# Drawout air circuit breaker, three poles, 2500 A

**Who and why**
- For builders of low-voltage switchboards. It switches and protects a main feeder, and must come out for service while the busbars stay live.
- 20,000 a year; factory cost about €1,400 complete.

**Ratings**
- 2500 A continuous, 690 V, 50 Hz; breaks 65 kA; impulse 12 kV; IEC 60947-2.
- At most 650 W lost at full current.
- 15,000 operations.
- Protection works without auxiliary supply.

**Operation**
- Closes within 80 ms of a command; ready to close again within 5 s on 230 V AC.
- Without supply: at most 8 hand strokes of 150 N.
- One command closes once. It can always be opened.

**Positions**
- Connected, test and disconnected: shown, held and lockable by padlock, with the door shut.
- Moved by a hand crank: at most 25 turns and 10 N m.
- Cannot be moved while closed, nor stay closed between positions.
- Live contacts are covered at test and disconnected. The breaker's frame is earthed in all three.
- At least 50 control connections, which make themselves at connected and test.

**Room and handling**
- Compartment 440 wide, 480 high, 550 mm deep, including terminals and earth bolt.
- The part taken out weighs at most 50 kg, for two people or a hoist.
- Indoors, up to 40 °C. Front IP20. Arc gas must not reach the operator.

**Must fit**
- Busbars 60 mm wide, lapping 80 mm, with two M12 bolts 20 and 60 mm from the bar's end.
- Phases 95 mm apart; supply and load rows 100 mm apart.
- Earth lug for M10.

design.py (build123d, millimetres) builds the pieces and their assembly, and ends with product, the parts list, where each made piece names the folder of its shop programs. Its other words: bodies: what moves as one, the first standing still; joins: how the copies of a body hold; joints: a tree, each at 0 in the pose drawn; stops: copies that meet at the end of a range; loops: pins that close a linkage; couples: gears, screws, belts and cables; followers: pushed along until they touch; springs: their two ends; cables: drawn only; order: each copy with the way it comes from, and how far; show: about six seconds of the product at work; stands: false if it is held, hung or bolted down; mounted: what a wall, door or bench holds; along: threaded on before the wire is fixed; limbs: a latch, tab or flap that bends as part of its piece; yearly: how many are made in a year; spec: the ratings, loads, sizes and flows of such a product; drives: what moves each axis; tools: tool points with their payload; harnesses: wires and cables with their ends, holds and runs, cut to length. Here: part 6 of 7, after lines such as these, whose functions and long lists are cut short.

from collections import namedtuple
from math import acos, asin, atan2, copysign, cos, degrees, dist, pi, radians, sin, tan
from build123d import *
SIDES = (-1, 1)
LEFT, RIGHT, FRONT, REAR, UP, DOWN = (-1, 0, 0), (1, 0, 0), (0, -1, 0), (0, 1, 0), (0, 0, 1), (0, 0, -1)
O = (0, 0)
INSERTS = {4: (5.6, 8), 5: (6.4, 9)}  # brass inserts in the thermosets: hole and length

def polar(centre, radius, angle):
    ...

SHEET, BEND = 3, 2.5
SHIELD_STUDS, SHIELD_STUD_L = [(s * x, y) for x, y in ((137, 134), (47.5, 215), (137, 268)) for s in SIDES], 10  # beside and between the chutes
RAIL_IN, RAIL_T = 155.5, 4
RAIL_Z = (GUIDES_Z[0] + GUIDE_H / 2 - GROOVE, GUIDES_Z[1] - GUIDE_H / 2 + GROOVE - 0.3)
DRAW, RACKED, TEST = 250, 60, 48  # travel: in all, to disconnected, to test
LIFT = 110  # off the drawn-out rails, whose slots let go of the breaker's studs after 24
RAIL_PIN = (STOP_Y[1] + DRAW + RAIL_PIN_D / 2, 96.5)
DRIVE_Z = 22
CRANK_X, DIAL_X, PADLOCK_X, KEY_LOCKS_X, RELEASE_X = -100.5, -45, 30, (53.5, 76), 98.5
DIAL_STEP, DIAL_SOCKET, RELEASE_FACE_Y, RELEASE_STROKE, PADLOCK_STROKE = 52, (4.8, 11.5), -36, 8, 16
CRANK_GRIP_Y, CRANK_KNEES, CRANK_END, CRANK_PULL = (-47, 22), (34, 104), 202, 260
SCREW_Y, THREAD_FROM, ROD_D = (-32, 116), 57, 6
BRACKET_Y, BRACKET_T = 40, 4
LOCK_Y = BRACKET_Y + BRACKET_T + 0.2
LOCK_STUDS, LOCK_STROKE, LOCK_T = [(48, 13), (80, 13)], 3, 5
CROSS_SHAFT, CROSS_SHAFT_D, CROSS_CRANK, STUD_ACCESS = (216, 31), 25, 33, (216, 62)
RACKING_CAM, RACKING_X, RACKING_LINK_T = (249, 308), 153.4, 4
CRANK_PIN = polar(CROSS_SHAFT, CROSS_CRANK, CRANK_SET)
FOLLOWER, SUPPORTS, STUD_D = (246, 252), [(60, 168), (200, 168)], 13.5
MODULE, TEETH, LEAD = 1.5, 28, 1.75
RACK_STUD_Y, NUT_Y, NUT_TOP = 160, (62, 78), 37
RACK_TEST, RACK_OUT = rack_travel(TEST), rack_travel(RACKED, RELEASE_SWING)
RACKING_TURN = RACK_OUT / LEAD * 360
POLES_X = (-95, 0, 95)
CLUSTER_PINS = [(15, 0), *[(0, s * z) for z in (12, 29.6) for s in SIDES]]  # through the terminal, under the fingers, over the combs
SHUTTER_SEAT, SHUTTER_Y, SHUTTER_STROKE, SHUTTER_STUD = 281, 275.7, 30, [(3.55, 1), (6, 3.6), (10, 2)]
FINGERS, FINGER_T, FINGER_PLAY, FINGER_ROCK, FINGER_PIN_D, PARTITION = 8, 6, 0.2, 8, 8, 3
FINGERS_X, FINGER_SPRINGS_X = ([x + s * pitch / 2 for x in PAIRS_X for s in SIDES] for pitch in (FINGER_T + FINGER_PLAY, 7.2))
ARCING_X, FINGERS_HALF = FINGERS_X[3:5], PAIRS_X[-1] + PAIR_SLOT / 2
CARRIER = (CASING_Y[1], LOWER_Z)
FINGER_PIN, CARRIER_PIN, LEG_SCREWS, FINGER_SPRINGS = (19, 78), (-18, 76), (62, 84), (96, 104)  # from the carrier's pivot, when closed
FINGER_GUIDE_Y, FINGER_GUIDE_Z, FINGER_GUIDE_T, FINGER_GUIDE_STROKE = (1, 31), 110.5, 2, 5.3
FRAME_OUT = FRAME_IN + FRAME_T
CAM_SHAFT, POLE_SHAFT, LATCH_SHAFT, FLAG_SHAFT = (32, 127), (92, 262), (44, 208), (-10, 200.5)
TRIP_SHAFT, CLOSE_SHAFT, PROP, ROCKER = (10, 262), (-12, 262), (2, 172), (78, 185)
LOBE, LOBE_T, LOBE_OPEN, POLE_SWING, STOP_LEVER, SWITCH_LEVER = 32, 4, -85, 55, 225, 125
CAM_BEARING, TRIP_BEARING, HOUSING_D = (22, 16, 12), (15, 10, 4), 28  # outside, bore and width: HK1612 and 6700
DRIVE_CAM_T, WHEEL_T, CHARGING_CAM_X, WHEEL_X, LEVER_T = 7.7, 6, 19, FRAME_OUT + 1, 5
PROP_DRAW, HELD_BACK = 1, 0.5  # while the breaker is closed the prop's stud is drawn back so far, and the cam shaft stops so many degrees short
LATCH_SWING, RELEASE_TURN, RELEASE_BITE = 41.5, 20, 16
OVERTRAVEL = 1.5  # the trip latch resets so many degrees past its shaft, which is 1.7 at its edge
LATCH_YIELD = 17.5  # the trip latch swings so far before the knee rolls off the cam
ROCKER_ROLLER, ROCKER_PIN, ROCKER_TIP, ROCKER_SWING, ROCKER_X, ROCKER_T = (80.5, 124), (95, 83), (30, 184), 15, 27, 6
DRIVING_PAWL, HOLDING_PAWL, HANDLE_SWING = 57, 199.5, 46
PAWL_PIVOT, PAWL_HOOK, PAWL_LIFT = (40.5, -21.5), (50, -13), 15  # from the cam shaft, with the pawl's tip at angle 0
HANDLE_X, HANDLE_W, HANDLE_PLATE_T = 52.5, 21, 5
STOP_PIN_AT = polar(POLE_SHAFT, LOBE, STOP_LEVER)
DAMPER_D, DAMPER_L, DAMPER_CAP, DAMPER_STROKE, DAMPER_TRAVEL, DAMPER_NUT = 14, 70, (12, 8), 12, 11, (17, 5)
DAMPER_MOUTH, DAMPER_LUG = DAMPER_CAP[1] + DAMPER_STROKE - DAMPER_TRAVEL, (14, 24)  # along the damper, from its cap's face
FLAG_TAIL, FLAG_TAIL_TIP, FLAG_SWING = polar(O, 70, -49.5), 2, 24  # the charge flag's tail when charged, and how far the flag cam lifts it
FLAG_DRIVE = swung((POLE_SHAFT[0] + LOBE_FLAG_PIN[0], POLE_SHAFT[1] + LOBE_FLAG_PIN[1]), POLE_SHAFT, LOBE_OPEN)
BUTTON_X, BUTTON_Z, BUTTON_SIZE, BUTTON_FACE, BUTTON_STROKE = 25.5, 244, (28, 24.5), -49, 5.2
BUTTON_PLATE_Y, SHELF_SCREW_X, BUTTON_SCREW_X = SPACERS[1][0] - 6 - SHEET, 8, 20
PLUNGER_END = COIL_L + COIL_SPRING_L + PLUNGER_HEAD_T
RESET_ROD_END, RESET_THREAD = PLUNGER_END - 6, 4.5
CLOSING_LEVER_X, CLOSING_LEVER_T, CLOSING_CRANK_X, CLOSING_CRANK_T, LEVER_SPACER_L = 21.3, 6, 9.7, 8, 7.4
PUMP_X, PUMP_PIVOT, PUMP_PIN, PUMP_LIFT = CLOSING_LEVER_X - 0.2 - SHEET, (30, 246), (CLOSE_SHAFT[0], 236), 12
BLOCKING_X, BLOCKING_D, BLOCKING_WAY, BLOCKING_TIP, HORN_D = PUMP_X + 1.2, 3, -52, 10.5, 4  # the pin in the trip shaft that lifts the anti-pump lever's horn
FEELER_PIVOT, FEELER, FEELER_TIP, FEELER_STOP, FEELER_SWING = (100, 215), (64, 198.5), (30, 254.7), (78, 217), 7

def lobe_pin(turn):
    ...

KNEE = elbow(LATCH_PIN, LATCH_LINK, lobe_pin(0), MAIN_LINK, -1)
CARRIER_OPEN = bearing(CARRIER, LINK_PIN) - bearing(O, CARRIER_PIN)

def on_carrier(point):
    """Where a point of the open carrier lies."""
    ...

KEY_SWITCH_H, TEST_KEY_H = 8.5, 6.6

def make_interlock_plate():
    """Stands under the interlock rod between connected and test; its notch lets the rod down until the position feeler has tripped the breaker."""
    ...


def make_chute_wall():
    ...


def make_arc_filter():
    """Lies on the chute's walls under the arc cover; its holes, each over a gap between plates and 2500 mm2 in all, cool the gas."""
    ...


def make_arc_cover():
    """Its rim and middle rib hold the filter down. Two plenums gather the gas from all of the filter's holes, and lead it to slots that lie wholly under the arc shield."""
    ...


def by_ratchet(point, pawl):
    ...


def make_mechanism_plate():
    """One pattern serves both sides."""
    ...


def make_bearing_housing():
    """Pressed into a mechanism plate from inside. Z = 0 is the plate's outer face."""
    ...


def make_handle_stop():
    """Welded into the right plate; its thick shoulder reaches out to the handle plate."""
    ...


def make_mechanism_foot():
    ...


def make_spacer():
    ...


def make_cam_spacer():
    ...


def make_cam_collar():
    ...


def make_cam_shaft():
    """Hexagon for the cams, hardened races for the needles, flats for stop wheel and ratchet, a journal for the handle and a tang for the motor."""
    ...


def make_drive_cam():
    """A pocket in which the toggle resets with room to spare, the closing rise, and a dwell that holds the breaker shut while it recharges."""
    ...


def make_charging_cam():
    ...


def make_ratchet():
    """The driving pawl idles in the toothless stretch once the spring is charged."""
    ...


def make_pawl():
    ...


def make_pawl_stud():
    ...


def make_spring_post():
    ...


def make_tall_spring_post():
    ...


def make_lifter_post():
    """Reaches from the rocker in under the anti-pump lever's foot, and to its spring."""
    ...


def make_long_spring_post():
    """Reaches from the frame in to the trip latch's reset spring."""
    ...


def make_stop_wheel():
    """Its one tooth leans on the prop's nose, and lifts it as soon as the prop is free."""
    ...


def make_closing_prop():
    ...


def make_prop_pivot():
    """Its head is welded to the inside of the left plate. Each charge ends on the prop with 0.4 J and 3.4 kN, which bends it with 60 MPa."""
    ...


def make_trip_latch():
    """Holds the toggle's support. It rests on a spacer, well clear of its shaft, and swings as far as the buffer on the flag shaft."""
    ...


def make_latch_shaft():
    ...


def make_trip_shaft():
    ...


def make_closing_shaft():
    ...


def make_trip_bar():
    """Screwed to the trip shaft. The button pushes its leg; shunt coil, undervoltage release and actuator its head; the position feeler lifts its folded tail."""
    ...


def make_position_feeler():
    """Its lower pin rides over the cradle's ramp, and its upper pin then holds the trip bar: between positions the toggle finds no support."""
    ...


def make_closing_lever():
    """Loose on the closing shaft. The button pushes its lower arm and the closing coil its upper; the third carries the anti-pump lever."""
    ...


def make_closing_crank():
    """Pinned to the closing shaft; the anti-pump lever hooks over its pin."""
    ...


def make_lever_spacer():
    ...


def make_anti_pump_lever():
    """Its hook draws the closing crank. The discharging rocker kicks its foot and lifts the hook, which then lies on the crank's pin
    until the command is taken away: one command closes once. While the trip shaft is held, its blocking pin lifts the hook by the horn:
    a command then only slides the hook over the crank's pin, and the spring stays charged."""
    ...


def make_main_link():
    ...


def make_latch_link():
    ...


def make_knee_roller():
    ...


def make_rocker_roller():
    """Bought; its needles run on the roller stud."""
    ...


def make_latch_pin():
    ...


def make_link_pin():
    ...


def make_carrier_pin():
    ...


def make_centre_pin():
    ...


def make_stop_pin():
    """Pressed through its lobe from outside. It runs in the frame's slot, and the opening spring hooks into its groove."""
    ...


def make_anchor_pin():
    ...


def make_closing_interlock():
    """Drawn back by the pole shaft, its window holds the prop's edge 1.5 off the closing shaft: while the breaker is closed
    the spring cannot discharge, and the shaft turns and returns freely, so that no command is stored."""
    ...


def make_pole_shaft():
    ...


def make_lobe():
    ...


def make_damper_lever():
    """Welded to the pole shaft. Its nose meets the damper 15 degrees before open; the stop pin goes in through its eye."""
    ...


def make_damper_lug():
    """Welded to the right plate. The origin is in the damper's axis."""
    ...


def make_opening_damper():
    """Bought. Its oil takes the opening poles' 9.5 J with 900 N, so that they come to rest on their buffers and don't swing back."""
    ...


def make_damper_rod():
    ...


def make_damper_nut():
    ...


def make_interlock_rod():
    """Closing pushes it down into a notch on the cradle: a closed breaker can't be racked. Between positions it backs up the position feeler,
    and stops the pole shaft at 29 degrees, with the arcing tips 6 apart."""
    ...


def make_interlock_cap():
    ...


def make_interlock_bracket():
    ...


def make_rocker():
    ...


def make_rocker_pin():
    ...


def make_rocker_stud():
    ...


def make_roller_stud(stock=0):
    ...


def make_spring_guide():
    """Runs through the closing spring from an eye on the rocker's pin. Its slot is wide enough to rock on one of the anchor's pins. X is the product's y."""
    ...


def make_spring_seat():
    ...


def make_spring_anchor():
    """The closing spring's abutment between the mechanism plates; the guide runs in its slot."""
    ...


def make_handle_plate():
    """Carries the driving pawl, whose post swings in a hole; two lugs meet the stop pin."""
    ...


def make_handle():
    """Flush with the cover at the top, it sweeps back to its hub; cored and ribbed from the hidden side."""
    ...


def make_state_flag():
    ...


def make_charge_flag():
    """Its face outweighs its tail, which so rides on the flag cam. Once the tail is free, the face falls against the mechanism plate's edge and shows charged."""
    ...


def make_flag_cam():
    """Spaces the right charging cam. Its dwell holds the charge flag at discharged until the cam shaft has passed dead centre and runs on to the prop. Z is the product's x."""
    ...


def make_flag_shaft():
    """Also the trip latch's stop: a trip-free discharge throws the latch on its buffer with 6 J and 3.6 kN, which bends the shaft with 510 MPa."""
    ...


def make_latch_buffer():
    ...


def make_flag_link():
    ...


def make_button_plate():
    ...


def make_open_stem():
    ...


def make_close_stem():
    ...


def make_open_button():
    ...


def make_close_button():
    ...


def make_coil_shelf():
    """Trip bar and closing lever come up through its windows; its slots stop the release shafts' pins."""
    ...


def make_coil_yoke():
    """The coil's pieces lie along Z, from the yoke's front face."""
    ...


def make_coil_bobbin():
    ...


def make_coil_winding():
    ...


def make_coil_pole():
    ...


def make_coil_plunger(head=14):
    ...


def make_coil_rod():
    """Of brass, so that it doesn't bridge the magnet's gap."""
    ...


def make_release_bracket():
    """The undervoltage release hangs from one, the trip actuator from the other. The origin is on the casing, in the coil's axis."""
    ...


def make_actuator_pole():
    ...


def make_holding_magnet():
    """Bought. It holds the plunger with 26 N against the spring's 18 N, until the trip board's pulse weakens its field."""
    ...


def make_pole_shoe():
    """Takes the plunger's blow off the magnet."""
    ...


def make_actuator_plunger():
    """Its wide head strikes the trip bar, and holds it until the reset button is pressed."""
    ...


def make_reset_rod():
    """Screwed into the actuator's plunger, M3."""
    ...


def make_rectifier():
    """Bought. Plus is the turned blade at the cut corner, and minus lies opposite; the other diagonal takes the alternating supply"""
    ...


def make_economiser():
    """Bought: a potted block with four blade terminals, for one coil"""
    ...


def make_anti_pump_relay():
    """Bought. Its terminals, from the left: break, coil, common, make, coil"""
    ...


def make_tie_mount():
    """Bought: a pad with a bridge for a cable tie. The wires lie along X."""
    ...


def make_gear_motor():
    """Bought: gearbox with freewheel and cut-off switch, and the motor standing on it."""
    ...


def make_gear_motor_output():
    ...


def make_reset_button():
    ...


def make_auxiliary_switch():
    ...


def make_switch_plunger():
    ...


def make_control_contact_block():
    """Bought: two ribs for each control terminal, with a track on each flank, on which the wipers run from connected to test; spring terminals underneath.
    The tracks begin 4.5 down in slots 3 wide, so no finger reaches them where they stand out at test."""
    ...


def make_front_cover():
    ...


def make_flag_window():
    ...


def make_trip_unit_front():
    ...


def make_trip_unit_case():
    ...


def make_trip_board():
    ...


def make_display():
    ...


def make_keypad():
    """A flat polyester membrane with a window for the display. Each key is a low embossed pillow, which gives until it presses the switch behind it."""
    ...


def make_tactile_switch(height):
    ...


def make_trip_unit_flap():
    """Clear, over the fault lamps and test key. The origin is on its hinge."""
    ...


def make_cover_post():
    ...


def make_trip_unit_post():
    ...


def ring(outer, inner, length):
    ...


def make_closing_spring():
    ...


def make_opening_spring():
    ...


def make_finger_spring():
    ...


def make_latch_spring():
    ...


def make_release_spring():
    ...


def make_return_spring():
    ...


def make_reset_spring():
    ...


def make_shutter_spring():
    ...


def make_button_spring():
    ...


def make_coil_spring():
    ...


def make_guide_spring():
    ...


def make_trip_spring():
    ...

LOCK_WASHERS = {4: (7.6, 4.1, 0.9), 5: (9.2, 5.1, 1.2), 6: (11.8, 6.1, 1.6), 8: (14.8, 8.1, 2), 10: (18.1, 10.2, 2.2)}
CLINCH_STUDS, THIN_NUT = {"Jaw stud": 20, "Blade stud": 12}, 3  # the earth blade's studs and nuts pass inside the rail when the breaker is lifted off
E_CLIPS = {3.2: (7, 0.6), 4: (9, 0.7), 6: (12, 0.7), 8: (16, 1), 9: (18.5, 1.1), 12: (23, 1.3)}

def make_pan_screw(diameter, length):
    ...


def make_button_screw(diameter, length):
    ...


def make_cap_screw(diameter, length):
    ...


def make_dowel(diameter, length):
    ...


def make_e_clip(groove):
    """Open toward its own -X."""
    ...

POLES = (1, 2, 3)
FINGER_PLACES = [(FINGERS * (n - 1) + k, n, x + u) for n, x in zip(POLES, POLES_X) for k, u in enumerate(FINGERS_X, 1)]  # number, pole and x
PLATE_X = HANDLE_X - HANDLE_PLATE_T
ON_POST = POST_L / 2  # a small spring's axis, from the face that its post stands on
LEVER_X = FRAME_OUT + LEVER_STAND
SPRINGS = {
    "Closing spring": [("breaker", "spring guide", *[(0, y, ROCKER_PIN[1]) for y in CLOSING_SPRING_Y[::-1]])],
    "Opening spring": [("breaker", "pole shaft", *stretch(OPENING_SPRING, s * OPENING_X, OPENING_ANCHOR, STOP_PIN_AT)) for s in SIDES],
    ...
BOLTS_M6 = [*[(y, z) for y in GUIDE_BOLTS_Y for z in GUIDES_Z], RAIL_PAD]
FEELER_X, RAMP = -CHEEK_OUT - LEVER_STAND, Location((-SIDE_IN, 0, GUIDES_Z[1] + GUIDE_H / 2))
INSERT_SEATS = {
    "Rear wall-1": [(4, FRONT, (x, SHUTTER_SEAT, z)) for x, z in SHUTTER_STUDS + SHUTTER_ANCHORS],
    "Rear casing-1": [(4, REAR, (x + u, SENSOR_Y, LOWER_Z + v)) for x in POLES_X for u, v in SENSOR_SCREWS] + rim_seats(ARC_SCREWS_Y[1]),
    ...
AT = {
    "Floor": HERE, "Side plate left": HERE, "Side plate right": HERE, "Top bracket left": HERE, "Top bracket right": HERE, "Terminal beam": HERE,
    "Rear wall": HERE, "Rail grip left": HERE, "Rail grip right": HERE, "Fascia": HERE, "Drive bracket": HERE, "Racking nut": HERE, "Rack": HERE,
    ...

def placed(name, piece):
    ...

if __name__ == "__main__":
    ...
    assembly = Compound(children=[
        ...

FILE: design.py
        *placed("Chute wall", make_chute_wall()),  # Chute wall
        *placed("Arc filter", make_arc_filter()),  # Arc filter
        *placed("Arc cover", make_arc_cover()),  # Arc cover
        *placed("Arc cover screw", make_pan_screw(5, 16)),  # Arc cover screw
        *placed("Mechanism plate", make_mechanism_plate()),  # Mechanism plate
        *placed("Mechanism foot", make_mechanism_foot()),  # Mechanism foot
        *placed("Spacer", make_spacer()),  # Spacer
        *placed("Spacer screw", make_button_screw(6, 10)),  # Spacer screw
        *placed("Bearing housing", make_bearing_housing()),  # Bearing housing
        *placed("Cam bearing", ring(*CAM_BEARING)),  # Cam bearing
        *placed("Trip bearing", ring(*TRIP_BEARING)),  # Trip bearing
        *placed("Cam shaft", make_cam_shaft()),  # Cam shaft
        *placed("Drive cam", make_drive_cam()),  # Drive cam
        *placed("Cam spacer", make_cam_spacer()),  # Cam spacer
        *placed("Flag cam", make_flag_cam()),  # Flag cam
        *placed("Charging cam", make_charging_cam()),  # Charging cam
        *placed("Cam collar", make_cam_collar()),  # Cam collar
        *placed("Ratchet", make_ratchet()),  # Ratchet
        *placed("Stop wheel", make_stop_wheel()),  # Stop wheel
        *placed("Pawl", make_pawl()),  # Pawl
        *placed("Pawl stud", make_pawl_stud()),  # Pawl stud
        *placed("Spring post", make_spring_post()),  # Spring post
        *placed("Tall spring post", make_tall_spring_post()),  # Tall spring post
        *placed("Lifter post", make_lifter_post()),  # Lifter post
        *placed("Long spring post", make_long_spring_post()),  # Long spring post
        *placed("Closing prop", make_closing_prop()),  # Closing prop
        *placed("Prop pivot", make_prop_pivot()),  # Prop pivot
        *placed("Trip latch", make_trip_latch()),  # Trip latch
        *placed("Latch shaft", make_latch_shaft()),  # Latch shaft
        *placed("Trip shaft", make_trip_shaft()),  # Trip shaft
        *placed("Closing shaft", make_closing_shaft()),  # Closing shaft
        *placed("Release pin", make_dowel(4, 24)),  # Release pin
        *placed("Blocking pin", make_dowel(BLOCKING_D, 14)),  # Blocking pin
        *placed("Trip bar", make_trip_bar()),  # Trip bar
        *placed("Trip bar screw", make_pan_screw(3, 8)),  # Trip bar screw
        *placed("Position feeler", make_position_feeler()),  # Position feeler
        *placed("Feeler pin", make_dowel(5, 14)),  # Feeler pin
        *placed("Lifting pin", make_dowel(4, 18)),  # Lifting pin
        *placed("Closing lever", make_closing_lever()),  # Closing lever
        *placed("Lever spacer", make_lever_spacer()),  # Lever spacer
        *placed("Closing crank", make_closing_crank()),  # Closing crank
        *placed("Closing crank pin", make_dowel(4, 14)),  # Closing crank pin
        *placed("Anti-pump lever", make_anti_pump_lever()),  # Anti-pump lever
        *placed("Clip 8", make_e_clip(8)),  # Clip 8
        *placed("Latch link", make_latch_link()),  # Latch link
        *placed("Main link", make_main_link()),  # Main link
        *placed("Knee roller", make_knee_roller()),  # Knee roller
        *placed("Latch pin", make_latch_pin()),  # Latch pin
        *placed("Centre pin", make_centre_pin()),  # Centre pin
        *placed("Link pin", make_link_pin()),  # Link pin
        *placed("Carrier pin", make_carrier_pin()),  # Carrier pin
        *placed("Clip 6", make_e_clip(6)),  # Clip 6
        *placed("Pole shaft", make_pole_shaft()),  # Pole shaft
        *placed("Lobe", make_lobe()),  # Lobe
        *placed("Damper lever", make_damper_lever()),  # Damper lever
        *placed("Damper lug", make_damper_lug()),  # Damper lug
        *placed("Opening damper", make_opening_damper()),  # Opening damper
        *placed("Damper rod", make_damper_rod()),  # Damper rod
        *placed("Damper nut", make_damper_nut()),  # Damper nut
        *placed("Interlock rod", make_interlock_rod()),  # Interlock rod
        *placed("Interlock cap", make_interlock_cap()),  # Interlock cap
        *placed("Interlock bracket", make_interlock_bracket()),  # Interlock bracket
        *placed("Interlock plate", make_interlock_plate()),  # Interlock plate
        *placed("Stop pin", make_stop_pin()),  # Stop pin
        *placed("Anchor pin", make_anchor_pin()),  # Anchor pin
        *placed("Handle stop", make_handle_stop()),  # Handle stop
        *placed("Closing interlock", make_closing_interlock()),  # Closing interlock
        *placed("Rocker", make_rocker()),  # Rocker
        *placed("Rocker pin", make_rocker_pin()),  # Rocker pin
        *placed("Rocker stud", make_rocker_stud()),  # Rocker stud
        *placed("Rocker roller", make_rocker_roller()),  # Rocker roller
        *placed("Roller stud", make_roller_stud()),  # Roller stud
        *placed("Spring guide", make_spring_guide()),  # Spring guide
        *placed("Spring seat", make_spring_seat()),  # Spring seat
        *placed("Spring anchor", make_spring_anchor()),  # Spring anchor
        *placed("Guide pin", make_dowel(10, 80)),  # Guide pin
        *placed("Handle plate", make_handle_plate()),  # Handle plate
        *placed("Handle", make_handle()),  # Handle
        *placed("Handle screw", make_cap_screw(5, 20)),  # Handle screw
        *placed("Clip 9", make_e_clip(9)),  # Clip 9
        *placed("Flag shaft", make_flag_shaft()),  # Flag shaft
        *placed("Latch buffer", make_latch_buffer()),  # Latch buffer
        *placed("State flag", make_state_flag()),  # State flag
        *placed("Charge flag", make_charge_flag()),  # Charge flag
        *placed("Flag link", make_flag_link()),  # Flag link
        *placed("Button plate", make_button_plate()),  # Button plate
        *placed("Open button", make_open_button()),  # Open button
        *placed("Open stem", make_open_stem()),  # Open stem
        *placed("Close button", make_close_button()),  # Close button
        *placed("Close stem", make_close_stem()),  # Close stem
        *placed("Clip 4", make_e_clip(4)),  # Clip 4
        *placed("Coil shelf", make_coil_shelf()),  # Coil shelf
        *placed("Shelf screw", make_pan_screw(4, 12)),  # Shelf screw
        *placed("Coil yoke", make_coil_yoke()),  # Coil yoke
        *placed("Coil bobbin", make_coil_bobbin()),  # Coil bobbin
        *placed("Coil winding", make_coil_winding()),  # Coil winding
        *placed("Coil pole", make_coil_pole()),  # Coil pole
        *placed("Coil plunger", make_coil_plunger()),  # Coil plunger
        *placed("Coil rod", make_coil_rod()),  # Coil rod
        *placed("Clip 3", make_e_clip(3.2)),  # Clip 3
        *placed("Yoke screw", make_pan_screw(3, 5)),  # Yoke screw
        *placed("Gear motor", make_gear_motor()),  # Gear motor
        *placed("Auxiliary switch", make_auxiliary_switch()),  # Auxiliary switch
        *placed("Control contact block", make_control_contact_block()),  # Control contact block
        *placed("Gear motor output", make_gear_motor_output()),  # Gear motor output
        *placed("Motor screw", make_cap_screw(5, 12)),  # Motor screw
        *placed("Release bracket", make_release_bracket()),  # Release bracket
        *placed("Release screw", make_pan_screw(3, 8)),  # Release screw
        *placed("Actuator winding", make_coil_winding()),  # Actuator winding
        *placed("Actuator pole", make_actuator_pole()),  # Actuator pole
        *placed("Holding magnet", make_holding_magnet()),  # Holding magnet
        *placed("Pole shoe", make_pole_shoe()),  # Pole shoe
        *placed("Reset rod", make_reset_rod()),  # Reset rod
        *placed("Actuator plunger", make_actuator_plunger()),  # Actuator plunger
        *placed("Reset button", make_reset_button()),  # Reset button
        *placed("Switch plunger", make_switch_plunger()),  # Switch plunger
        *placed("Accessory screw", make_pan_screw(4, 12)),  # Accessory screw
        *placed("Rectifier", make_rectifier()),  # Rectifier
        *placed("Economiser", make_economiser()),  # Economiser
        *placed("Anti-pump relay", make_anti_pump_relay()),  # Anti-pump relay
        *placed("Rectifier screw", make_pan_screw(4, 16)),  # Rectifier screw
        *placed("Tie mount", make_tie_mount()),  # Tie mount
        *placed("Front cover", make_front_cover()),  # Front cover
        *placed("Trip unit front", make_trip_unit_front()),  # Trip unit front
        *placed("Trip unit case", make_trip_unit_case()),  # Trip unit case
        *placed("Flag window", make_flag_window()),  # Flag window
        *placed("Cover post", make_cover_post()),  # Cover post
        *placed("Cover screw", make_pan_screw(5, 12)),  # Cover screw
        *placed("Trip unit post", make_trip_unit_post()),  # Trip unit post
        *placed("Trip unit screw", make_pan_screw(5, 12)),  # Trip unit screw
        *placed("Trip board", make_trip_board()),  # Trip board
        *placed("Board screw", make_pan_screw(2.9, 9.5)),  # Board screw
        *placed("Display", make_display()),  # Display
        *placed("Keypad", make_keypad()),  # Keypad
        *placed("Key switch", make_tactile_switch(KEY_SWITCH_H)),  # Key switch
        *placed("Test key", make_tactile_switch(TEST_KEY_H)),  # Test key
        *placed("Trip unit flap", make_trip_unit_flap()),  # Trip unit flap
        *placed("Flap pin", make_dowel(1, 12)),  # Flap pin
        *placed("Closing spring", make_closing_spring()),  # Closing spring
        *placed("Opening spring", make_opening_spring()),  # Opening spring
        *placed("Finger spring", make_finger_spring()),  # Finger spring
        *placed("Latch spring", make_latch_spring()),  # Latch spring
        *placed("Return spring", make_return_spring()),  # Return spring
        *placed("Reset spring", make_reset_spring()),  # Reset spring
        *placed("Shutter spring", make_shutter_spring()),  # Shutter spring
        *placed("Release spring", make_release_spring()),  # Release spring
        *placed("Button spring", make_button_spring()),  # Button spring
        *placed("Coil spring", make_coil_spring()),  # Coil spring
        *placed("Guide spring", make_guide_spring()),  # Guide spring
        *placed("Trip spring", make_trip_spring()),  # Trip spring
    ])


# ================================================================ product
def copies(name, *numbers):
    """These copies of a piece, or all of them."""
    return [f"{name}-{n}" for n in numbers or range(1, len(AT[name]) + 1)]


def every(*names):
    return [copy for name in names for copy in copies(name)]


def share(part, parts, *names):
    """The copies that belong to one of several like sides, poles or clusters."""
    return [copy for name in names for copy in copies(name)[(part - 1) * len(AT[name]) // parts:part * len(AT[name]) // parts]]


def inserts(host, *ways):
    """The inserts of a moulding, or those that face these ways."""
    seats = [(size, owner, way) for owner, own in INSERT_SEATS.items() for size, way, _ in own]
    return [f"Insert M{d}-{n}" for d in INSERTS for n, (_, owner, way) in enumerate([seat for seat in seats if seat[0] == d], 1) if owner == host and way in (ways or [way])]


ZINC, BLACKENED, SILVER = "zinc steel", "blackened steel", "silver"
PALE, SLATE, BLACK, CASING_GREY = "#d8d9db plastic", "#7b808c plastic", "#2b2a2e plastic", "#8f9294 plastic"
MADE = [  # material, finish, pieces
    ("mild steel S235", "#364242 paint", ["Side plate left", "Side plate right"]),
    ("mild steel S235", ZINC, ["Floor", "Top bracket left", "Top bracket right", "Terminal rail", "Guide", "Rail stop", "Drive bracket", "Cross crank", "Lock keeper", "Lifting grip",
                               "Cheek", "Tie bar", "Mechanism plate", "Mechanism foot", "Spacer", "Spring seat", "Spring anchor", "Handle plate", "Flag link", "Closing interlock", "Button plate", "Coil shelf",
                               "Interlock plate", "Interlock bracket", "Cam spacer", "Cam collar", "Position feeler", "Closing crank", "Release bracket", "Earth clamp", "Damper lug"]),
    ("mild steel S235", BLACKENED, ["Padlock slide"]),
    ("steel DC01", "#d5d3d4 paint", ["Top plate"]),
    ("steel DC01", ZINC, ["Indicator fork", "Coil yoke"]),
    ("steel DC01", "nickel", ["Arc plate", "Arc runner", "Front runner"]),
    ("structural steel S355", ZINC, ["Rail", "Cross shaft", "Pinion", "Racking cam", "Pole shaft", "Lobe", "Rocker", "Spring guide", "Main link", "Latch link",
                                     "Trip bar", "Closing lever", "Racking link", "Lock bar", "Support stud", "Handle stop", "Prop pivot", "Damper lever"]),
    ("free-cutting steel 11SMnPb30", ZINC, ["Rail pad", "Shutter pin", "Thrust collar", "Rack stud", "Cam pivot", "Release rod", "Lever spacer",
                                            "Coil pole", "Coil plunger", "Cover post", "Trip unit post", "Interlock rod", "Interlock cap", "Open stem", "Close stem",
                                            "Actuator pole", "Pole shoe", "Actuator plunger", "Bearing housing", "Long spring post"]),
    ("cold-heading steel C10C", ZINC, ["Cheek stud", "Shutter stud", "Link stud", "Small stud", "Pawl stud", "Spring post", "Tall spring post", "Lifter post"]),
    ("steel C45", BLACKENED, ["Rack", "Racking screw", "Crank stem", "Crank arm", "Crank shaft", "Anti-pump lever"]),

    ("alloy steel 42CrMo4", BLACKENED, ["Latch shaft", "Trip shaft", "Closing shaft", "Flag shaft", "Latch pin", "Link pin", "Carrier pin", "Centre pin", "Rocker pin", "Rocker stud", "Stop pin", "Anchor pin"]),
    ("case-hardening steel 16MnCr5", BLACKENED, ["Drive cam", "Charging cam", "Ratchet", "Stop wheel", "Pawl", "Closing prop", "Trip latch", "Knee roller", "Cam shaft", "Roller stud"]),
    ("spring steel", "steel", ["Comb spring", *SPRINGS]),
    ("brass C360", "brass", ["Racking nut", "Coil rod", "Reset rod", "Shutter roller"]),
    ("zinc", "zinc", ["Indicator rod"]),
    ("aluminium A380", "aluminium", ["Cluster carrier"]),
    ("copper ETP", SILVER, ["Terminal", "Cluster finger", "Upper conductor", "Lower conductor"]),
    ("copper ETP", "copper", ["Conductor block", "Contact finger"]),
    ("silver contact AgNi", SILVER, ["Finger tip"]),
    ("silver contact AgSnO2", SILVER, ["Fixed contact"]),  # unlike the tips, so that they don't weld
    ("tungsten-copper contact", "bronze", ["Arcing block", "Arcing tip"]),
    ("copper ETP", "tin", ["Earth blade"]),
    ("beryllium copper", "tin", ["Outer earth jaw", "Inner earth jaw"]),  # the high-conductivity grade CuNi2Be, as mill-hardened strip
    ("copper winding", "copper", ["Coil winding", "Actuator winding"]),
    ("SMC", "#26302f plastic", ["Rear wall"]),
    ("SMC", CASING_GREY, ["Front casing", "Rear casing"]),
    ("BMC", BLACK, ["Contact carrier", "Carrier leg", "Pole link"]),
    ("SMC", BLACK, ["Arc cover"]),
    ("filament-wound GRP", "#c9c28a plastic", ["Tie rod sleeve"]),
    ("rubber NBR", "rubber", ["Opening buffer"]),
    ("rubber PU", "#c8862c plastic", ["Latch buffer"]),
    ("SMC", "#a8322a plastic", ["Chute wall", "Arc filter"]),
    ("GPO-3 laminate", "#a8322a plastic", ["Fixed shutter", "Moving shutter", "Arc shield", "Phase barrier"]),
    ("PC-ABS V0", PALE, ["Front cover", "Terminal beam", "Trip unit front"]),
    ("PC-ABS V0", SLATE, ["Fascia"]),
    ("PC-ABS V0", "#9a9da6 plastic", ["Position dial"]),
    ("PC-ABS V0", BLACK, ["Trip unit case"]),
    ("PC-ABS V0", "#d8262c plastic", ["Open button"]),
    ("PC-ABS V0", "#1a9a48 plastic", ["Close button"]),
    ("PC-ABS V0", "#f07820 plastic", ["Reset button"]),
    ("PC-ABS V0", "#5f8a50 plastic", ["State flag"]),
    ("PC-ABS V0", "#b89238 plastic", ["Charge flag"]),
    ("PA6-GF30 V0", "#1c1e1f plastic", ["Side grip"]),
    ("PA6-GF30 V0", "#3e3b42 plastic", ["Rail grip left", "Rail grip right"]),
    ("PA6-GF30 V0", "#5c5e63 plastic", ["Handle"]),
    ("PBT-GF30 V0", BLACK, ["Coil bobbin"]),
    ("PBT-GF30 V0", "#e6e0cf plastic", ["Finger guide", "Gas seal"]),
    ("acetal (POM)", "#d0453c plastic", ["Release button"]),
    ("acetal (POM)", BLACK, ["Crank grip", "Trip ramp", "Flag cam"]),
    ("PC", "clear", ["Flag window", "Trip unit flap"]),
    ("PET", "#cdd1d8 plastic", ["Keypad"]),
    ("FR4", "green plastic", ["Trip board"]),
]
STANDARD = {
    "Rail pin": "ISO2338 6x12", "Rail stop pin": "ISO2338 2.5x10", "Rail grip screw": "TAPPING 2.9x9.5", "Washer M5": "ISO7089 M5", "Washer M6": "ISO7089 M6",
    "Washer M8": "ISO7089 M8", "Washer M10": "ISO7089 M10", "Bolt M5": "ISO4017 M5x12", "Bolt M6": "ISO4017 M6x12", "Pivot bolt": "ISO4017 M8x16",
    "Wall nut": "ISO4032 M8", "Wall bolt": "ISO4017 M8x30", "Earth bolt": "ISO4017 M10x40", "Earth nut": "ISO4032 M10", "Top screw": "ISO7380 M3x6",
    "Beam screw": "ISO7045 M4x8", "Cluster pin": "ISO2338 6x70", "Rail stop screw": "ISO4762 M4x20", "Cluster screw": "ISO7045 M5x25", "Shutter screw": "ISO10642 M3x8",
    "Fascia screw": "ISO7045 M5x10", "Fork screw": "ISO7045 M3x8", "Collar pin": "ISO2338 4x18", "Nut screw": "ISO4762 M5x30", "Padlock pin": "ISO2338 3x16",
    "Crank pin": "ISO2338 4x10", "Tie rod": "ROD M6x175", "Tie nut": "ISO4032 M6", "Cheek screw": "ISO7380 M5x12", "Conductor screw": "ISO7380 M6x20", "Conductor washer": "ISO7089 M6",
    "Runner screw": "ISO7380 M5x12", "Leg screw": "ISO7380 M5x16", "Finger pin": "ISO2338 8x70", "Sensor screw": "ISO7045 M4x30", "Arc cover screw": "ISO7045 M5x16",
    "Spacer screw": "ISO7380 M6x10", "Release pin": "ISO2338 4x24", "Guide pin": "ISO2338 10x80",
    "Handle screw": "ISO4762 M5x20", "Shelf screw": "ISO7045 M4x12", "Yoke screw": "ISO7045 M3x5", "Motor screw": "ISO4762 M5x12", "Accessory screw": "ISO7045 M4x12",
    "Cover screw": "ISO7045 M5x12", "Trip unit screw": "ISO7045 M5x12", "Board screw": "TAPPING 2.9x9.5", "Flap pin": "ISO2338 1x12", "Jaw nut": "ISO4032 M6", "Blade nut": "ISO4035 M6",
    "Rectifier screw": "ISO7045 M4x16", "Anchor screw": "ISO7045 M4x16", "Anchor nut": "ISO4032 M4", "Wave washer": "DIN137 M4", "Ramp screw": "ISO7045 M3x8",
    "Release screw": "ISO7045 M3x8", "Trip bar screw": "ISO7045 M3x8", "Feeler pin": "ISO2338 5x14", "Lifting pin": "ISO2338 4x18", "Closing crank pin": "ISO2338 4x14",
    "Blocking pin": "ISO2338 3x14", "Washer M4": "ISO7089 M4", "Shield nut": "ISO4032 M4",
}
MOTOR = "gear motor 230 V 110 W, 10 rpm, with freewheel and cut-off switch"
SWITCH_UNIT = "auxiliary switch, 4 changeover, 250 V 6 A"
DAMPER_UNIT = "hydraulic shock absorber M14 x 1.5 with steel cap, stroke 12, 20 J, self-compensating, return force 8 N"
BRAID_UNIT = "flexible connector of four round copper braids 25 mm2, with pressed ends"
UNITS = {  # name as sold, material, finish, grams
    "Gear motor": (MOTOR, "steel", ZINC, 2700), "Gear motor output": (MOTOR, "steel", BLACKENED, 65),
    "Opening damper": (DAMPER_UNIT, "steel", BLACKENED, 55), "Damper rod": (DAMPER_UNIT, "steel", "steel", 10),
    "Damper nut": ("lock nut M14 x 1.5 for shock absorbers", "steel", BLACKENED, 4),
    "Anti-pump relay": ("relay, coil 230 V AC, 1 changeover 250 V 10 A, with screw terminals for two wires", "PA6", BLACK, 35),
    "Holding magnet": ("ring magnet NdFeB N45H 10 x 5 x 3, nickel plated", "steel", ZINC, 1.3),
    "Economiser": ("pick-and-hold rectifier for solenoids, 230 V AC 2 A, with undervoltage cut-off", "PA6", BLACK, 25),
    "Auxiliary switch": (SWITCH_UNIT, "PA6", BLACK, 140), "Switch plunger": (SWITCH_UNIT, "PA6", PALE, 2),
    "Control terminal": ("control terminal block, 4-way, 250 V 10 A, with wipers", "PA6", "#d9d8d6 plastic", 32),
    "Marker strip": ("self-adhesive terminal marker strip 9 x 154", "PET", "#d9d8d6 plastic", 1),
    "Control contact block": ("sliding contact block, 56-way, 250 V 10 A, with shrouded tracks", "PA6", "#d9d8d6 plastic", 380),
    "Current sensor": ("current sensor 2500 A, air-cored coil with supply transformer", "PA6", BLACK, 420),
    "Braid foot": (BRAID_UNIT, "copper", "copper", 19), "Braid head": (BRAID_UNIT, "copper", "copper", 15),
    "Bush": ("flanged sintered bronze bush 16 x 20", "bronze", "bronze", 5),
    "Cam bearing": ("drawn cup needle roller bearing HK1612, 16 x 22 x 12", "steel", "steel", 12),
    "Trip bearing": ("deep groove ball bearing 6700-2Z, 10 x 15 x 4", "steel", "steel", 1.9),
    "Rocker roller": ("needle support roller RSTO6, 10 x 19 x 9.8", "steel", "steel", 12),
    "Rectifier": ("bridge rectifier KBPC1506, 600 V 15 A", "PA6", BLACK, 20),
    "Tie mount": ("self-adhesive cable tie mount 12.5 x 12.5", "PA6", PALE, 0.4),
    **{name: (f"self-clinching flush-head stud M6 x {length}", "steel", ZINC, length / 5) for name, length in CLINCH_STUDS.items()},
    "Display": ("LCD module 2.2 in 3.3 V", "glass", "#34363a plastic", 18),
    "Test key": ("tactile switch 6x6", "PA6", "#e0502c plastic", 0.3),
    "Key switch": (f"tactile switch 6x6x{KEY_SWITCH_H}", "PA6", BLACK, 0.3),
    "Shield stud": (f"capacitor-discharge weld stud ISO 13918 PT M4 x {SHIELD_STUD_L}", "steel", "copper", 1.1),
}

PIECES = {
    **{name: {"folder": name.lower().replace(" ", "_").replace("-", "_"), "material": material, "finish": finish} for material, finish, names in MADE for name in names},
    **{name: {"bought": standard} for name, standard in STANDARD.items()},
    **{f"Clip {int(groove)}": {"bought": f"DIN6799 {groove}"} for groove in E_CLIPS},
    **{name: {"bought": f"spring lock washer DIN 127 B{d}", "material": "spring steel", "finish": ZINC} for name, d in (*[(f"Lock washer M{d}", d) for d in LOCK_WASHERS], ("Stud washer", 6))},
    **{f"Insert M{d}": {"bought": f"knurled press-in insert for thermosets, M{d} x {length}", "material": "brass", "finish": "brass"} for d, (_, length) in INSERTS.items()},
    **{name: dict(zip(("bought", "material", "finish", "grams"), unit)) for name, unit in UNITS.items()},
}
LEAVES, STAKED = ("Comb spring",), ("Arc plate", "Front runner")
for piece_name in LEAVES + STAKED:
    PIECES[piece_name]["flexible" if piece_name in LEAVES else "set"] = True


def thread(male, diameter, start, end):
    return {"male": male, "d": diameter, "pitch": {3: 0.5, 4: 0.7, 5: 0.8, 6: 1, 12: LEAD, 14: 1.5}[diameter], "from": start, "to": end}


for piece_name, planned in {
    "Racking screw": [thread(True, 12, (0, 0, THREAD_FROM), (0, 0, SCREW_Y[1]))],
    "Racking nut": [thread(False, 12, *[(0, y, DRIVE_Z) for y in NUT_Y])],
    "Shutter stud": [thread(True, 4, (0, 0, -1), (0, 0, -9))],
    "Shield stud": [thread(True, 4, (0, 0, 0.8), (0, 0, SHIELD_STUD_L))],
    "Mechanism foot": [thread(False, 6, (0, 0, 0), (0, 0, 16))],
    **{name: [thread(True, 6, (0, 0, SHEET), (0, 0, length))] for name, length in CLINCH_STUDS.items()},
    "Opening damper": [thread(True, DAMPER_D, (0, 0, DAMPER_MOUTH), (0, 0, DAMPER_MOUTH + DAMPER_L - 6))],
    "Damper lug": [thread(False, DAMPER_D, (0, 0, 0), (0, 0, DAMPER_LUG[1] - DAMPER_LUG[0]))],
    "Damper nut": [thread(False, DAMPER_D, (0, 0, 0), (0, 0, DAMPER_NUT[1]))],
    "Reset rod": [thread(True, 3, *[(0, 0, RESET_ROD_END + u) for u in (0, RESET_THREAD)])],
    "Actuator plunger": [thread(False, 3, (0, 0, PLUNGER_END), (0, 0, RESET_ROD_END - 1))],
    "Cover post": [thread(True, 5, (0, 0, -1.5), (0, 0, -8))],
    "Trip unit post": [thread(True, 5, (0, 0, -1.5), (0, 0, -8))],
    **{f"Insert M{d}": [thread(False, d, (0, 0, 0), (0, 0, -length))] for d, (_, length) in INSERTS.items()},
}.items():
    PIECES[piece_name]["threads"] = planned

Finger = namedtuple("Finger", "body copy foot head tips")  # its braid's two ends, and each tip with the contact that it lands on
ARCING_FINGERS = [k for (k, _, _), u in zip(FINGER_PLACES, 3 * FINGERS_X) if u in ARCING_X]
FINGER_SETS = [Finger(f"finger {k}", f"Contact finger-{k}", f"Braid foot-{k}", f"Braid head-{k}",
                      {f"Finger tip-{k}": f"Fixed contact-{n}", **{f"Arcing tip-{count}": f"Arcing block-{n}" for count, finger in enumerate(ARCING_FINGERS, 1) if finger == k}})
               for k, n, _ in FINGER_PLACES]
TIE_WASHERS = every("Washer M6")[2 * len(BOLTS_M6):]
BODIES = {
    "cradle": ["Floor-1"],
    "racking screw": every("Racking screw", "Thrust collar", "Collar pin"),
    "rack": every("Rack", "Racking nut", "Nut screw", "Indicator fork", "Fork screw"),
    "cross shaft": every("Cross shaft", "Pinion", "Cross crank") + copies("Link stud", 1, 3),
    **{f"racking link {n}": copies("Racking link", n) for n in (1, 2)},
    **{f"racking cam {n}": copies("Racking cam", n) + copies("Link stud", 2 * n) for n in (1, 2)},
    "dial": every("Position dial", "Indicator rod") + ["Clip 4-4"],
    "release button": ["Release button-1", "Release rod-1", "Clip 8-1"],
    "lock bar": ["Lock bar-1", "Spring post-1"],
    "padlock slide": every("Padlock slide", "Padlock pin"),
    "stowed crank": every("Crank grip", "Crank stem") + ["Crank pin-1", "Wave washer-1"],
    "crank arm": ["Crank arm-1"],
    "crank shaft": ["Crank shaft-1", "Crank pin-2", "Wave washer-2"],
    "shutter": every("Moving shutter", "Shutter pin", "Shutter roller", "Shutter screw") + copies("Clip 4", 5, 6) + copies("Spring post", 8, 9),
    **{f"{side} rail": share(n, 2, "Rail", "Rail pin", "Rail grip screw") + every(f"Rail grip {side}") for n, side in enumerate(("left", "right"), 1)},
    "breaker": every("Front casing", "Rear casing", "Tie rod", "Tie nut", "Tie bar", "Cheek", "Cheek stud", "Cheek screw",
                     "Upper conductor", "Lower conductor", "Braid foot", "Conductor block", "Conductor washer", "Conductor screw", "Fixed contact", "Arc runner", "Runner screw", "Current sensor", "Sensor screw",
                     "Arc plate", "Chute wall", "Arc cover", "Arc cover screw", "Mechanism plate", "Mechanism foot", "Spacer", "Spacer screw", "Anchor pin", "Rocker stud", "Guide pin",
                     "Flag shaft", "Button plate", "Coil shelf", "Shelf screw", "Coil yoke", "Coil bobbin", "Coil winding", "Coil pole", "Yoke screw", "Gear motor", "Motor screw",
                     "Auxiliary switch", "Control contact block", "Accessory screw", "Front cover", "Flag window", "Cover post", "Cover screw",
                     "Trip unit front", "Trip unit case", "Trip unit post", "Trip unit screw", "Trip board", "Board screw", "Display", "Keypad", "Key switch", "Test key", "Flap pin",
                     "Interlock bracket", "Spring anchor", "Closing spring", "Opening spring", "Button spring", "Arcing block", "Front runner", "Arc filter",
                     "Earth blade", "Blade stud", "Blade nut", "Rectifier", "Rectifier screw", "Tie mount", "Long spring post", "Handle stop",
                     "Release bracket", "Release screw", "Actuator winding", "Actuator pole", "Holding magnet", "Pole shoe", "Trip spring", "Economiser",
                     "Support stud", "Lifting grip", "Tie rod sleeve", "Opening buffer", "Bearing housing", "Cam bearing", "Trip bearing", "Reset spring",
                     "Prop pivot", "Latch buffer", "Damper lug", "Opening damper", "Damper nut", "Anti-pump relay")
    + inserts("Rear casing-1") + inserts("Front casing-1") + copies("Stud washer", 3, 4, 5)
    + copies("Coil spring", 1, 2) + TIE_WASHERS + copies("Bush", 3, 4) + copies("Pawl stud", 1, 3, 4) + copies("Clip 9", 3) + copies("Return spring", 1)
    + copies("Spring post", 6, 7) + copies("Tall spring post", 2, 3, 5, 6) + copies("Latch spring", 2, 3, 5, 6),
    "cam shaft": every("Cam shaft", "Drive cam", "Cam spacer", "Charging cam", "Cam collar", "Ratchet", "Stop wheel", "Gear motor output", "Flag cam") + copies("Clip 9", 1, 2),
    "handle": every("Handle", "Handle plate", "Handle screw") + ["Pawl stud-2", "Latch spring-4", *copies("Spring post", 4, 5)],
    "holding pawl": ["Pawl-1", "Spring post-3"],
    "driving pawl": ["Pawl-2", "Tall spring post-4"],
    "rocker": every("Rocker", "Rocker pin", "Rocker roller", "Roller stud") + ["Lifter post-1", "Return spring-2"],
    "spring guide": ["Spring guide-1", "Spring seat-1"],
    "prop": ["Closing prop-1", "Spring post-2", "Pawl stud-5"],
    "closing interlock": ["Closing interlock-1"],
    "trip shaft": every("Trip shaft", "Trip bar", "Trip bar screw", "Blocking pin") + ["Release pin-1", *copies("Clip 8", 2, 3)],
    "position feeler": every("Position feeler", "Feeler pin", "Lifting pin"),
    "closing shaft": every("Closing shaft", "Closing crank", "Closing crank pin", "Lever spacer") + ["Release pin-2", *copies("Clip 8", 4, 5)],
    "closing lever": ["Closing lever-1", "Small stud-3"],
    "anti-pump lever": ["Anti-pump lever-1", "Spring post-11"],
    "open button": ["Open button-1", "Open stem-1", "Clip 4-1"],
    "close button": ["Close button-1", "Close stem-1", "Clip 4-2"],
    "trip latch": ["Trip latch-1", "Latch shaft-1", "Spring post-10"],
    "latch link": every("Latch link", "Latch pin") + copies("Clip 6", 15, 16),
    "main link": every("Main link", "Knee roller") + ["Link pin-3", *copies("Clip 6", 13, 14)],
    "pole shaft": every("Pole shaft", "Lobe", "Damper lever", "Stop pin", "Centre pin") + ["Small stud-2", *copies("Link pin", 1, 2), *copies("Clip 6", *range(7, 13))],
    **{f"pole link {n}": copies("Pole link", n) for n in POLES},
    **{f"carrier {n}": share(n, 3, "Contact carrier", "Carrier leg", "Leg screw", "Finger pin", "Finger spring", "Guide spring", "Gas seal") + copies("Carrier pin", n) + copies("Clip 6", 2 * n - 1, 2 * n)
       + inserts(f"Contact carrier-{n}") for n in POLES},
    **{finger.body: [finger.copy, finger.head, *finger.tips] for finger in FINGER_SETS},
    **{f"finger guide {n}": copies("Finger guide", n) for n in POLES},
    "interlock rod": ["Interlock rod-1", "Interlock cap-1", "Clip 4-3", "Coil spring-3"],
    "state flag": ["State flag-1", "Small stud-1"],
    "flag link": ["Flag link-1"],
    "charge flag": ["Charge flag-1"],
    "shunt plunger": ["Coil plunger-1", "Coil rod-1", "Clip 3-1"],
    "closing plunger": ["Coil plunger-2", "Coil rod-2", "Clip 3-2"],
    "undervoltage plunger": ["Coil plunger-3", "Coil rod-3", "Clip 3-3"],
    "reset button": every("Actuator plunger", "Reset rod", "Reset button") + ["Coil rod-4", "Clip 3-4"],
    "switch plunger": ["Switch plunger-1"],
    "damper rod": ["Damper rod-1"],
    "flap": ["Trip unit flap-1"],
}


def joined(how, host, *guests):
    return [[guest, host, how] for guest in guests]


def paired(how, hosts, guests):
    """The guests, shared out evenly among the hosts."""
    return [[guest, hosts[k * len(hosts) // len(guests)], how] for k, guest in enumerate(guests)]


SIDE_PLATES, CHEEK_FITTINGS = every("Side plate left", "Side plate right"), ("Cheek stud", "Support stud", "Lifting grip")
JOINS = [
    *joined("weld", "Floor-1", "Drive bracket-1", "Interlock plate-1", "Lock keeper-1"),  # MIG fillets, as on the shafts, feet and cheek studs
    *joined("weld", "Terminal rail-1", *every("Top bracket left", "Top bracket right")),
    *joined("weld", "Top plate-1", *every("Shield stud")),  # capacitor discharge, which leaves the top face unmarked
    *joined("weld", "Cross shaft-1", *every("Pinion", "Cross crank")),
    *joined("weld", "Pole shaft-1", *every("Lobe", "Damper lever")),
    *paired("weld", every("Mechanism plate"), copies("Mechanism foot", 1, 3, 2, 4)),
    *joined("weld", "Mechanism plate-1", "Prop pivot-1"),
    *joined("weld", "Mechanism plate-2", "Handle stop-1", "Damper lug-1"),
    *[join for name in CHEEK_FITTINGS for join in paired("weld", every("Cheek"), every(name))],
    *paired("weld", every("Lower conductor"), every("Braid foot")),  # resistance welds, on laps of 20 and 16
    *[[finger.copy, finger.head, "weld"] for finger in FINGER_SETS],
    *[[tip, finger.copy, "solder"] for finger in FINGER_SETS for tip in finger.tips],  # silver braze
    *paired("solder", every("Arc runner"), every("Arcing block")),
    *paired("solder", every("Upper conductor"), every("Fixed contact")),
    *paired("solder", every("Lower conductor", "Upper conductor"), copies("Conductor block", 1, 3, 5, 2, 4, 6)),
    *joined("solder", "Trip board-1", *every("Display", "Key switch", "Test key")),
    *joined("glue", "Trip unit front-1", "Keypad-1"),  # by its adhesive back
    *paired("snap", SIDE_PLATES, every("Side grip")),
    *[join for side in (0, 1) for plate in STAKED for join in paired("stake", every("Chute wall")[side::2], every(plate))],
    *joined("glue", "Marker strip-1", *every("Control terminal")),
    *paired("glue", 3 * ["Rear casing-1"] + ["Front casing-1"] + 2 * ["Control contact block-1"] + 2 * ["Cheek-1"], every("Tie mount")),
    *joined("glue", "Front cover-1", *every("Flag window")),
    *paired("glue", every("Coil bobbin"), every("Coil winding", "Actuator winding")),  # varnish
    *joined("glue", "Holding magnet-1", "Actuator pole-1", "Pole shoe-1"),
    *joined("glue", "Front casing-1", *every("Opening buffer")),
    *paired("press", SIDE_PLATES + every("Cheek"), every("Bush")),
    *paired("press", 2 * every("Mechanism plate") + every("Bearing housing"), every("Bearing housing", "Trip bearing", "Cam bearing")),
    *paired("press", every("Rail"), every("Rail pin")),
    *paired("press", SIDE_PLATES, every("Rail stop pin")),
    *paired("press", every("Rail stop"), every("Rail stop pin")),
    *paired("press", every("Cluster carrier"), every("Cluster pin")),
    *paired("press", every("Terminal"), every("Cluster pin")[::len(CLUSTER_PINS)]),
    *joined("press", "Floor-1", "Rack stud-1", *every("Jaw stud")),
    *joined("press", "Drive bracket-1", "Pawl stud-6", "Pawl stud-7", "Tall spring post-1"),
    *paired("press", ["Lock bar-1", "Pawl-1", "Pawl-2"], [*copies("Spring post", 1, 3), "Tall spring post-4"]),
    *joined("press", "Closing prop-1", "Spring post-2", "Pawl stud-5"),
    *joined("press", "Moving shutter-1", *copies("Spring post", 8, 9)),
    *paired("press", ["Racking screw-1", "Thrust collar-1"], ["Collar pin-1"] * 2),
    *joined("press", "Position dial-1", "Indicator rod-1"),
    *paired("press", every("Cross crank", "Racking cam"), copies("Link stud", 1, 3, 2, 4)),
    *joined("press", "Padlock slide-1", "Padlock pin-1"),
    *paired("overmould", every("Crank stem", "Release rod", "Open stem", "Close stem"), every("Crank grip", "Release button", "Open button", "Close button")),
    *paired("press", every("Crank stem", "Crank shaft"), every("Crank pin")),
    *joined("press", "Rear wall-1", *every("Phase barrier")),
    *[join for host in INSERT_SEATS for join in joined("press", host, *inserts(host))],
    *paired("press", every("Contact carrier", "Gas seal"), 2 * every("Finger pin")),
    *joined("press", "Mechanism plate-1", "Rocker stud-1", "Anchor pin-1", *copies("Tall spring post", 2, 6), *every("Guide pin", "Flag shaft")),
    *joined("press", "Mechanism plate-2", "Rocker stud-2", "Anchor pin-2", "Pawl stud-1", *copies("Tall spring post", 3, 5), *every("Long spring post", "Guide pin", "Flag shaft")),
    *joined("press", "Handle plate-1", "Pawl stud-2", *copies("Spring post", 4, 5)),
    *joined("press", "Trip latch-1", "Latch shaft-1", "Spring post-10"),
    *paired("press", every("Trip shaft", "Closing shaft"), every("Release pin")),
    *paired("press", every("Trip shaft", "Flag shaft"), every("Blocking pin", "Latch buffer")),
    *joined("press", "Closing crank-1", *every("Closing crank pin")),
    *joined("press", "Closing shaft-1", "Closing crank pin-2"),
    *paired("press", ["Closing lever-1", "Anti-pump lever-1", "Rocker-2"], ["Small stud-3", "Spring post-11", "Lifter post-1"]),
    *joined("press", "Cheek-1", *copies("Pawl stud", 3, 4), *every("Blade stud")),
    *joined("press", "Position feeler-1", *every("Feeler pin", "Lifting pin")),
    *paired("press", copies("Lobe", 3, 4), every("Stop pin")),
    *paired("press", ["State flag-1", "Lobe-1"], copies("Small stud", 1, 2)),
    *paired("press", every("Rocker"), ["Rocker pin-1", "Roller stud-1", "Rocker pin-1", "Roller stud-2"]),
    *joined("press", "Coil shelf-1", *copies("Spring post", 6, 7)),
    *paired("press", every("Coil yoke"), every("Coil pole", "Actuator pole")),
    *paired("press", every("Coil plunger", "Actuator plunger"), every("Coil rod")),
    *joined("press", "Interlock cap-1", "Interlock rod-1"),
    *joined("glue", "Reset button-1", "Reset rod-1"),
    *joined("glue", "Trip unit front-1", *every("Flap pin")),
]


def joint(kind, body, on, where, axis, limits=None, **more):
    return {"name": body, "type": kind, "on": on, "moves": body, "at": where, "axis": axis, **({"range": limits} if limits else {}), **more}


def pivot(body, on, x, place, limits=None, **more):
    return joint("hinge", body, on, (x, *place), RIGHT, limits, **more)


def slide(body, on, where, axis, limits, **more):
    return joint("slide", body, on, where, axis, limits, **more)


CAM_X, LINK_X, RAIL_X = RACKING_X + 2.5, RACKING_X - 0.3 - RACKING_LINK_T / 2, RAIL_IN + RAIL_T / 2
UNLOCKED = {"release button": RELEASE_STROKE}
CLOSING, TRIPPING = {"close button": BUTTON_STROKE}, {"open button": BUTTON_STROKE}
JOINTS = [
    slide("release button", "cradle", (RELEASE_X, 0, DRIVE_Z), REAR, (0, RELEASE_STROKE)),
    slide("lock bar", "cradle", (LOCK_STUDS[0][0], LOCK_Y + LOCK_T / 2, LOCK_STUDS[0][1]), RIGHT, (0, LOCK_STROKE)),
    slide("padlock slide", "cradle", (PADLOCK_X, 0, DRIVE_Z), FRONT, (0, PADLOCK_STROKE)),
    slide("stowed crank", "cradle", (CRANK_X, 0, DRIVE_Z), FRONT, (0, CRANK_PULL), comes_out=True),
    *[pivot(body, on, CRANK_X, (CRANK_KNEES[n - 1], DRIVE_Z), (-90, 90), after={"stowed crank": CRANK_PULL}, holds_by=[f"Wave washer-{n}", "Crank arm-1"])
      for n, body, on in ((1, "crank arm", "stowed crank"), (2, "crank shaft", "crank arm"))],
    joint("hinge", "racking screw", "cradle", (0, BRACKET_Y, DRIVE_Z), FRONT, (0, RACKING_TURN), after=UNLOCKED),
    slide("rack", "cradle", (0, BRACKET_Y, 7), REAR, (0, RACK_OUT)),
    pivot("cross shaft", "cradle", 0, CROSS_SHAFT),
    *[pivot(f"racking link {n}", "cross shaft", s * LINK_X, CRANK_PIN) for n, s in enumerate(SIDES, 1)],
    *[pivot(f"racking cam {n}", "cradle", s * CAM_X, RACKING_CAM) for n, s in enumerate(SIDES, 1)],
    joint("hinge", "dial", "cradle", (DIAL_X, 0, DRIVE_Z), FRONT),
    # Both rails slide in the cradle and stay there; the breaker hangs in their open slots, and lifts off once they are drawn out.
    # Cradle, left rail, breaker and right rail make a ring, which the right rail's guides close under "loops"
    slide("left rail", "cradle", (-RAIL_X, RAIL_PIN[0], RAIL_Z[0]), FRONT, (0, DRAW)),
    slide("breaker", "left rail", (-RAIL_X, *SUPPORTS[0]), UP, (0, LIFT), comes_out=True, after={"left rail": DRAW}),
    slide("right rail", "breaker", (RAIL_X, *SUPPORTS[0]), DOWN, (0, LIFT), comes_out=True),
    slide("shutter", "cradle", (0, SHUTTER_Y + 1.5, 240), UP, (-SHUTTER_STROKE, 0)),
    slide("open button", "breaker", (-BUTTON_X, BUTTON_PLATE_Y, BUTTON_Z), REAR, (0, BUTTON_STROKE)),
    slide("close button", "breaker", (BUTTON_X, BUTTON_PLATE_Y, BUTTON_Z), REAR, (0, BUTTON_STROKE)),
    pivot("trip shaft", "breaker", 0, TRIP_SHAFT, (0, RELEASE_TURN)),
    pivot("position feeler", "breaker", FEELER_X + LEVER_T / 2, FEELER_PIVOT, (-FEELER_SWING, 0)),
    pivot("closing shaft", "breaker", 0, CLOSE_SHAFT, (0, RELEASE_TURN)),
    pivot("closing lever", "breaker", CLOSING_LEVER_X + CLOSING_LEVER_T / 2, CLOSE_SHAFT, (0, RELEASE_TURN)),
    pivot("anti-pump lever", "closing lever", PUMP_X + SHEET / 2, PUMP_PIVOT, (-PUMP_LIFT, 0)),
    pivot("cam shaft", "breaker", 0, CAM_SHAFT, after={**CLOSING, "pole shaft": POLE_SWING, "trip latch": OVERTRAVEL}),
    pivot("prop", "breaker", -FRAME_OUT - ON_POST, PROP, (-1.6, 12)),
    pivot("handle", "breaker", HANDLE_X, CAM_SHAFT, (0, HANDLE_SWING)),
    pivot("driving pawl", "handle", PLATE_X - ON_POST, by_ratchet(PAWL_PIVOT, DRIVING_PAWL), (-PAWL_LIFT, 2)),
    pivot("holding pawl", "breaker", FRAME_OUT + ON_POST, by_ratchet(PAWL_PIVOT, HOLDING_PAWL), (-PAWL_LIFT, 2)),
    pivot("rocker", "breaker", 0, ROCKER, (-ROCKER_SWING - 0.3, 0.3)),
    pivot("spring guide", "rocker", 0, ROCKER_PIN, (-1.5, ROCKER_SWING + 1.5)),
    pivot("charge flag", "breaker", BUTTON_X, FLAG_SHAFT, (-FLAG_SWING - 2, 0)),
    pivot("pole shaft", "breaker", 0, POLE_SHAFT, (0, POLE_SWING), after={**TRIPPING, "trip latch": LATCH_YIELD, "cam shaft": -HELD_BACK}),
    pivot("trip latch", "breaker", 0, LATCH_SHAFT, (0, LATCH_SWING), after={**TRIPPING, "pole shaft": 0}),
    pivot("main link", "pole shaft", 0, lobe_pin(0)),
    pivot("latch link", "main link", 0, KNEE),
    *[pivot(f"pole link {n}", "pole shaft", x, lobe_pin(0)) for n, x in zip(POLES, POLES_X)],
    *[pivot(f"carrier {n}", "breaker", x, CARRIER) for n, x in zip(POLES, POLES_X)],
    *[pivot(f"finger {k}", f"carrier {n}", x, on_carrier(FINGER_PIN), (0, FINGER_ROCK + 1)) for k, n, x in FINGER_PLACES],
    *[slide(f"finger guide {n}", f"carrier {n}", (x, *on_carrier((4, FINGER_GUIDE_Z + 1))), (0, *polar(O, 1, CARRIER_OPEN)), (-FINGER_GUIDE_STROKE, 0)) for n, x in zip(POLES, POLES_X)],
    pivot("flag link", "pole shaft", -18.3, FLAG_DRIVE),
    pivot("closing interlock", "pole shaft", -LEVER_X - SHEET / 2, STOP_PIN_AT),
    pivot("state flag", "breaker", -BUTTON_X, FLAG_SHAFT),
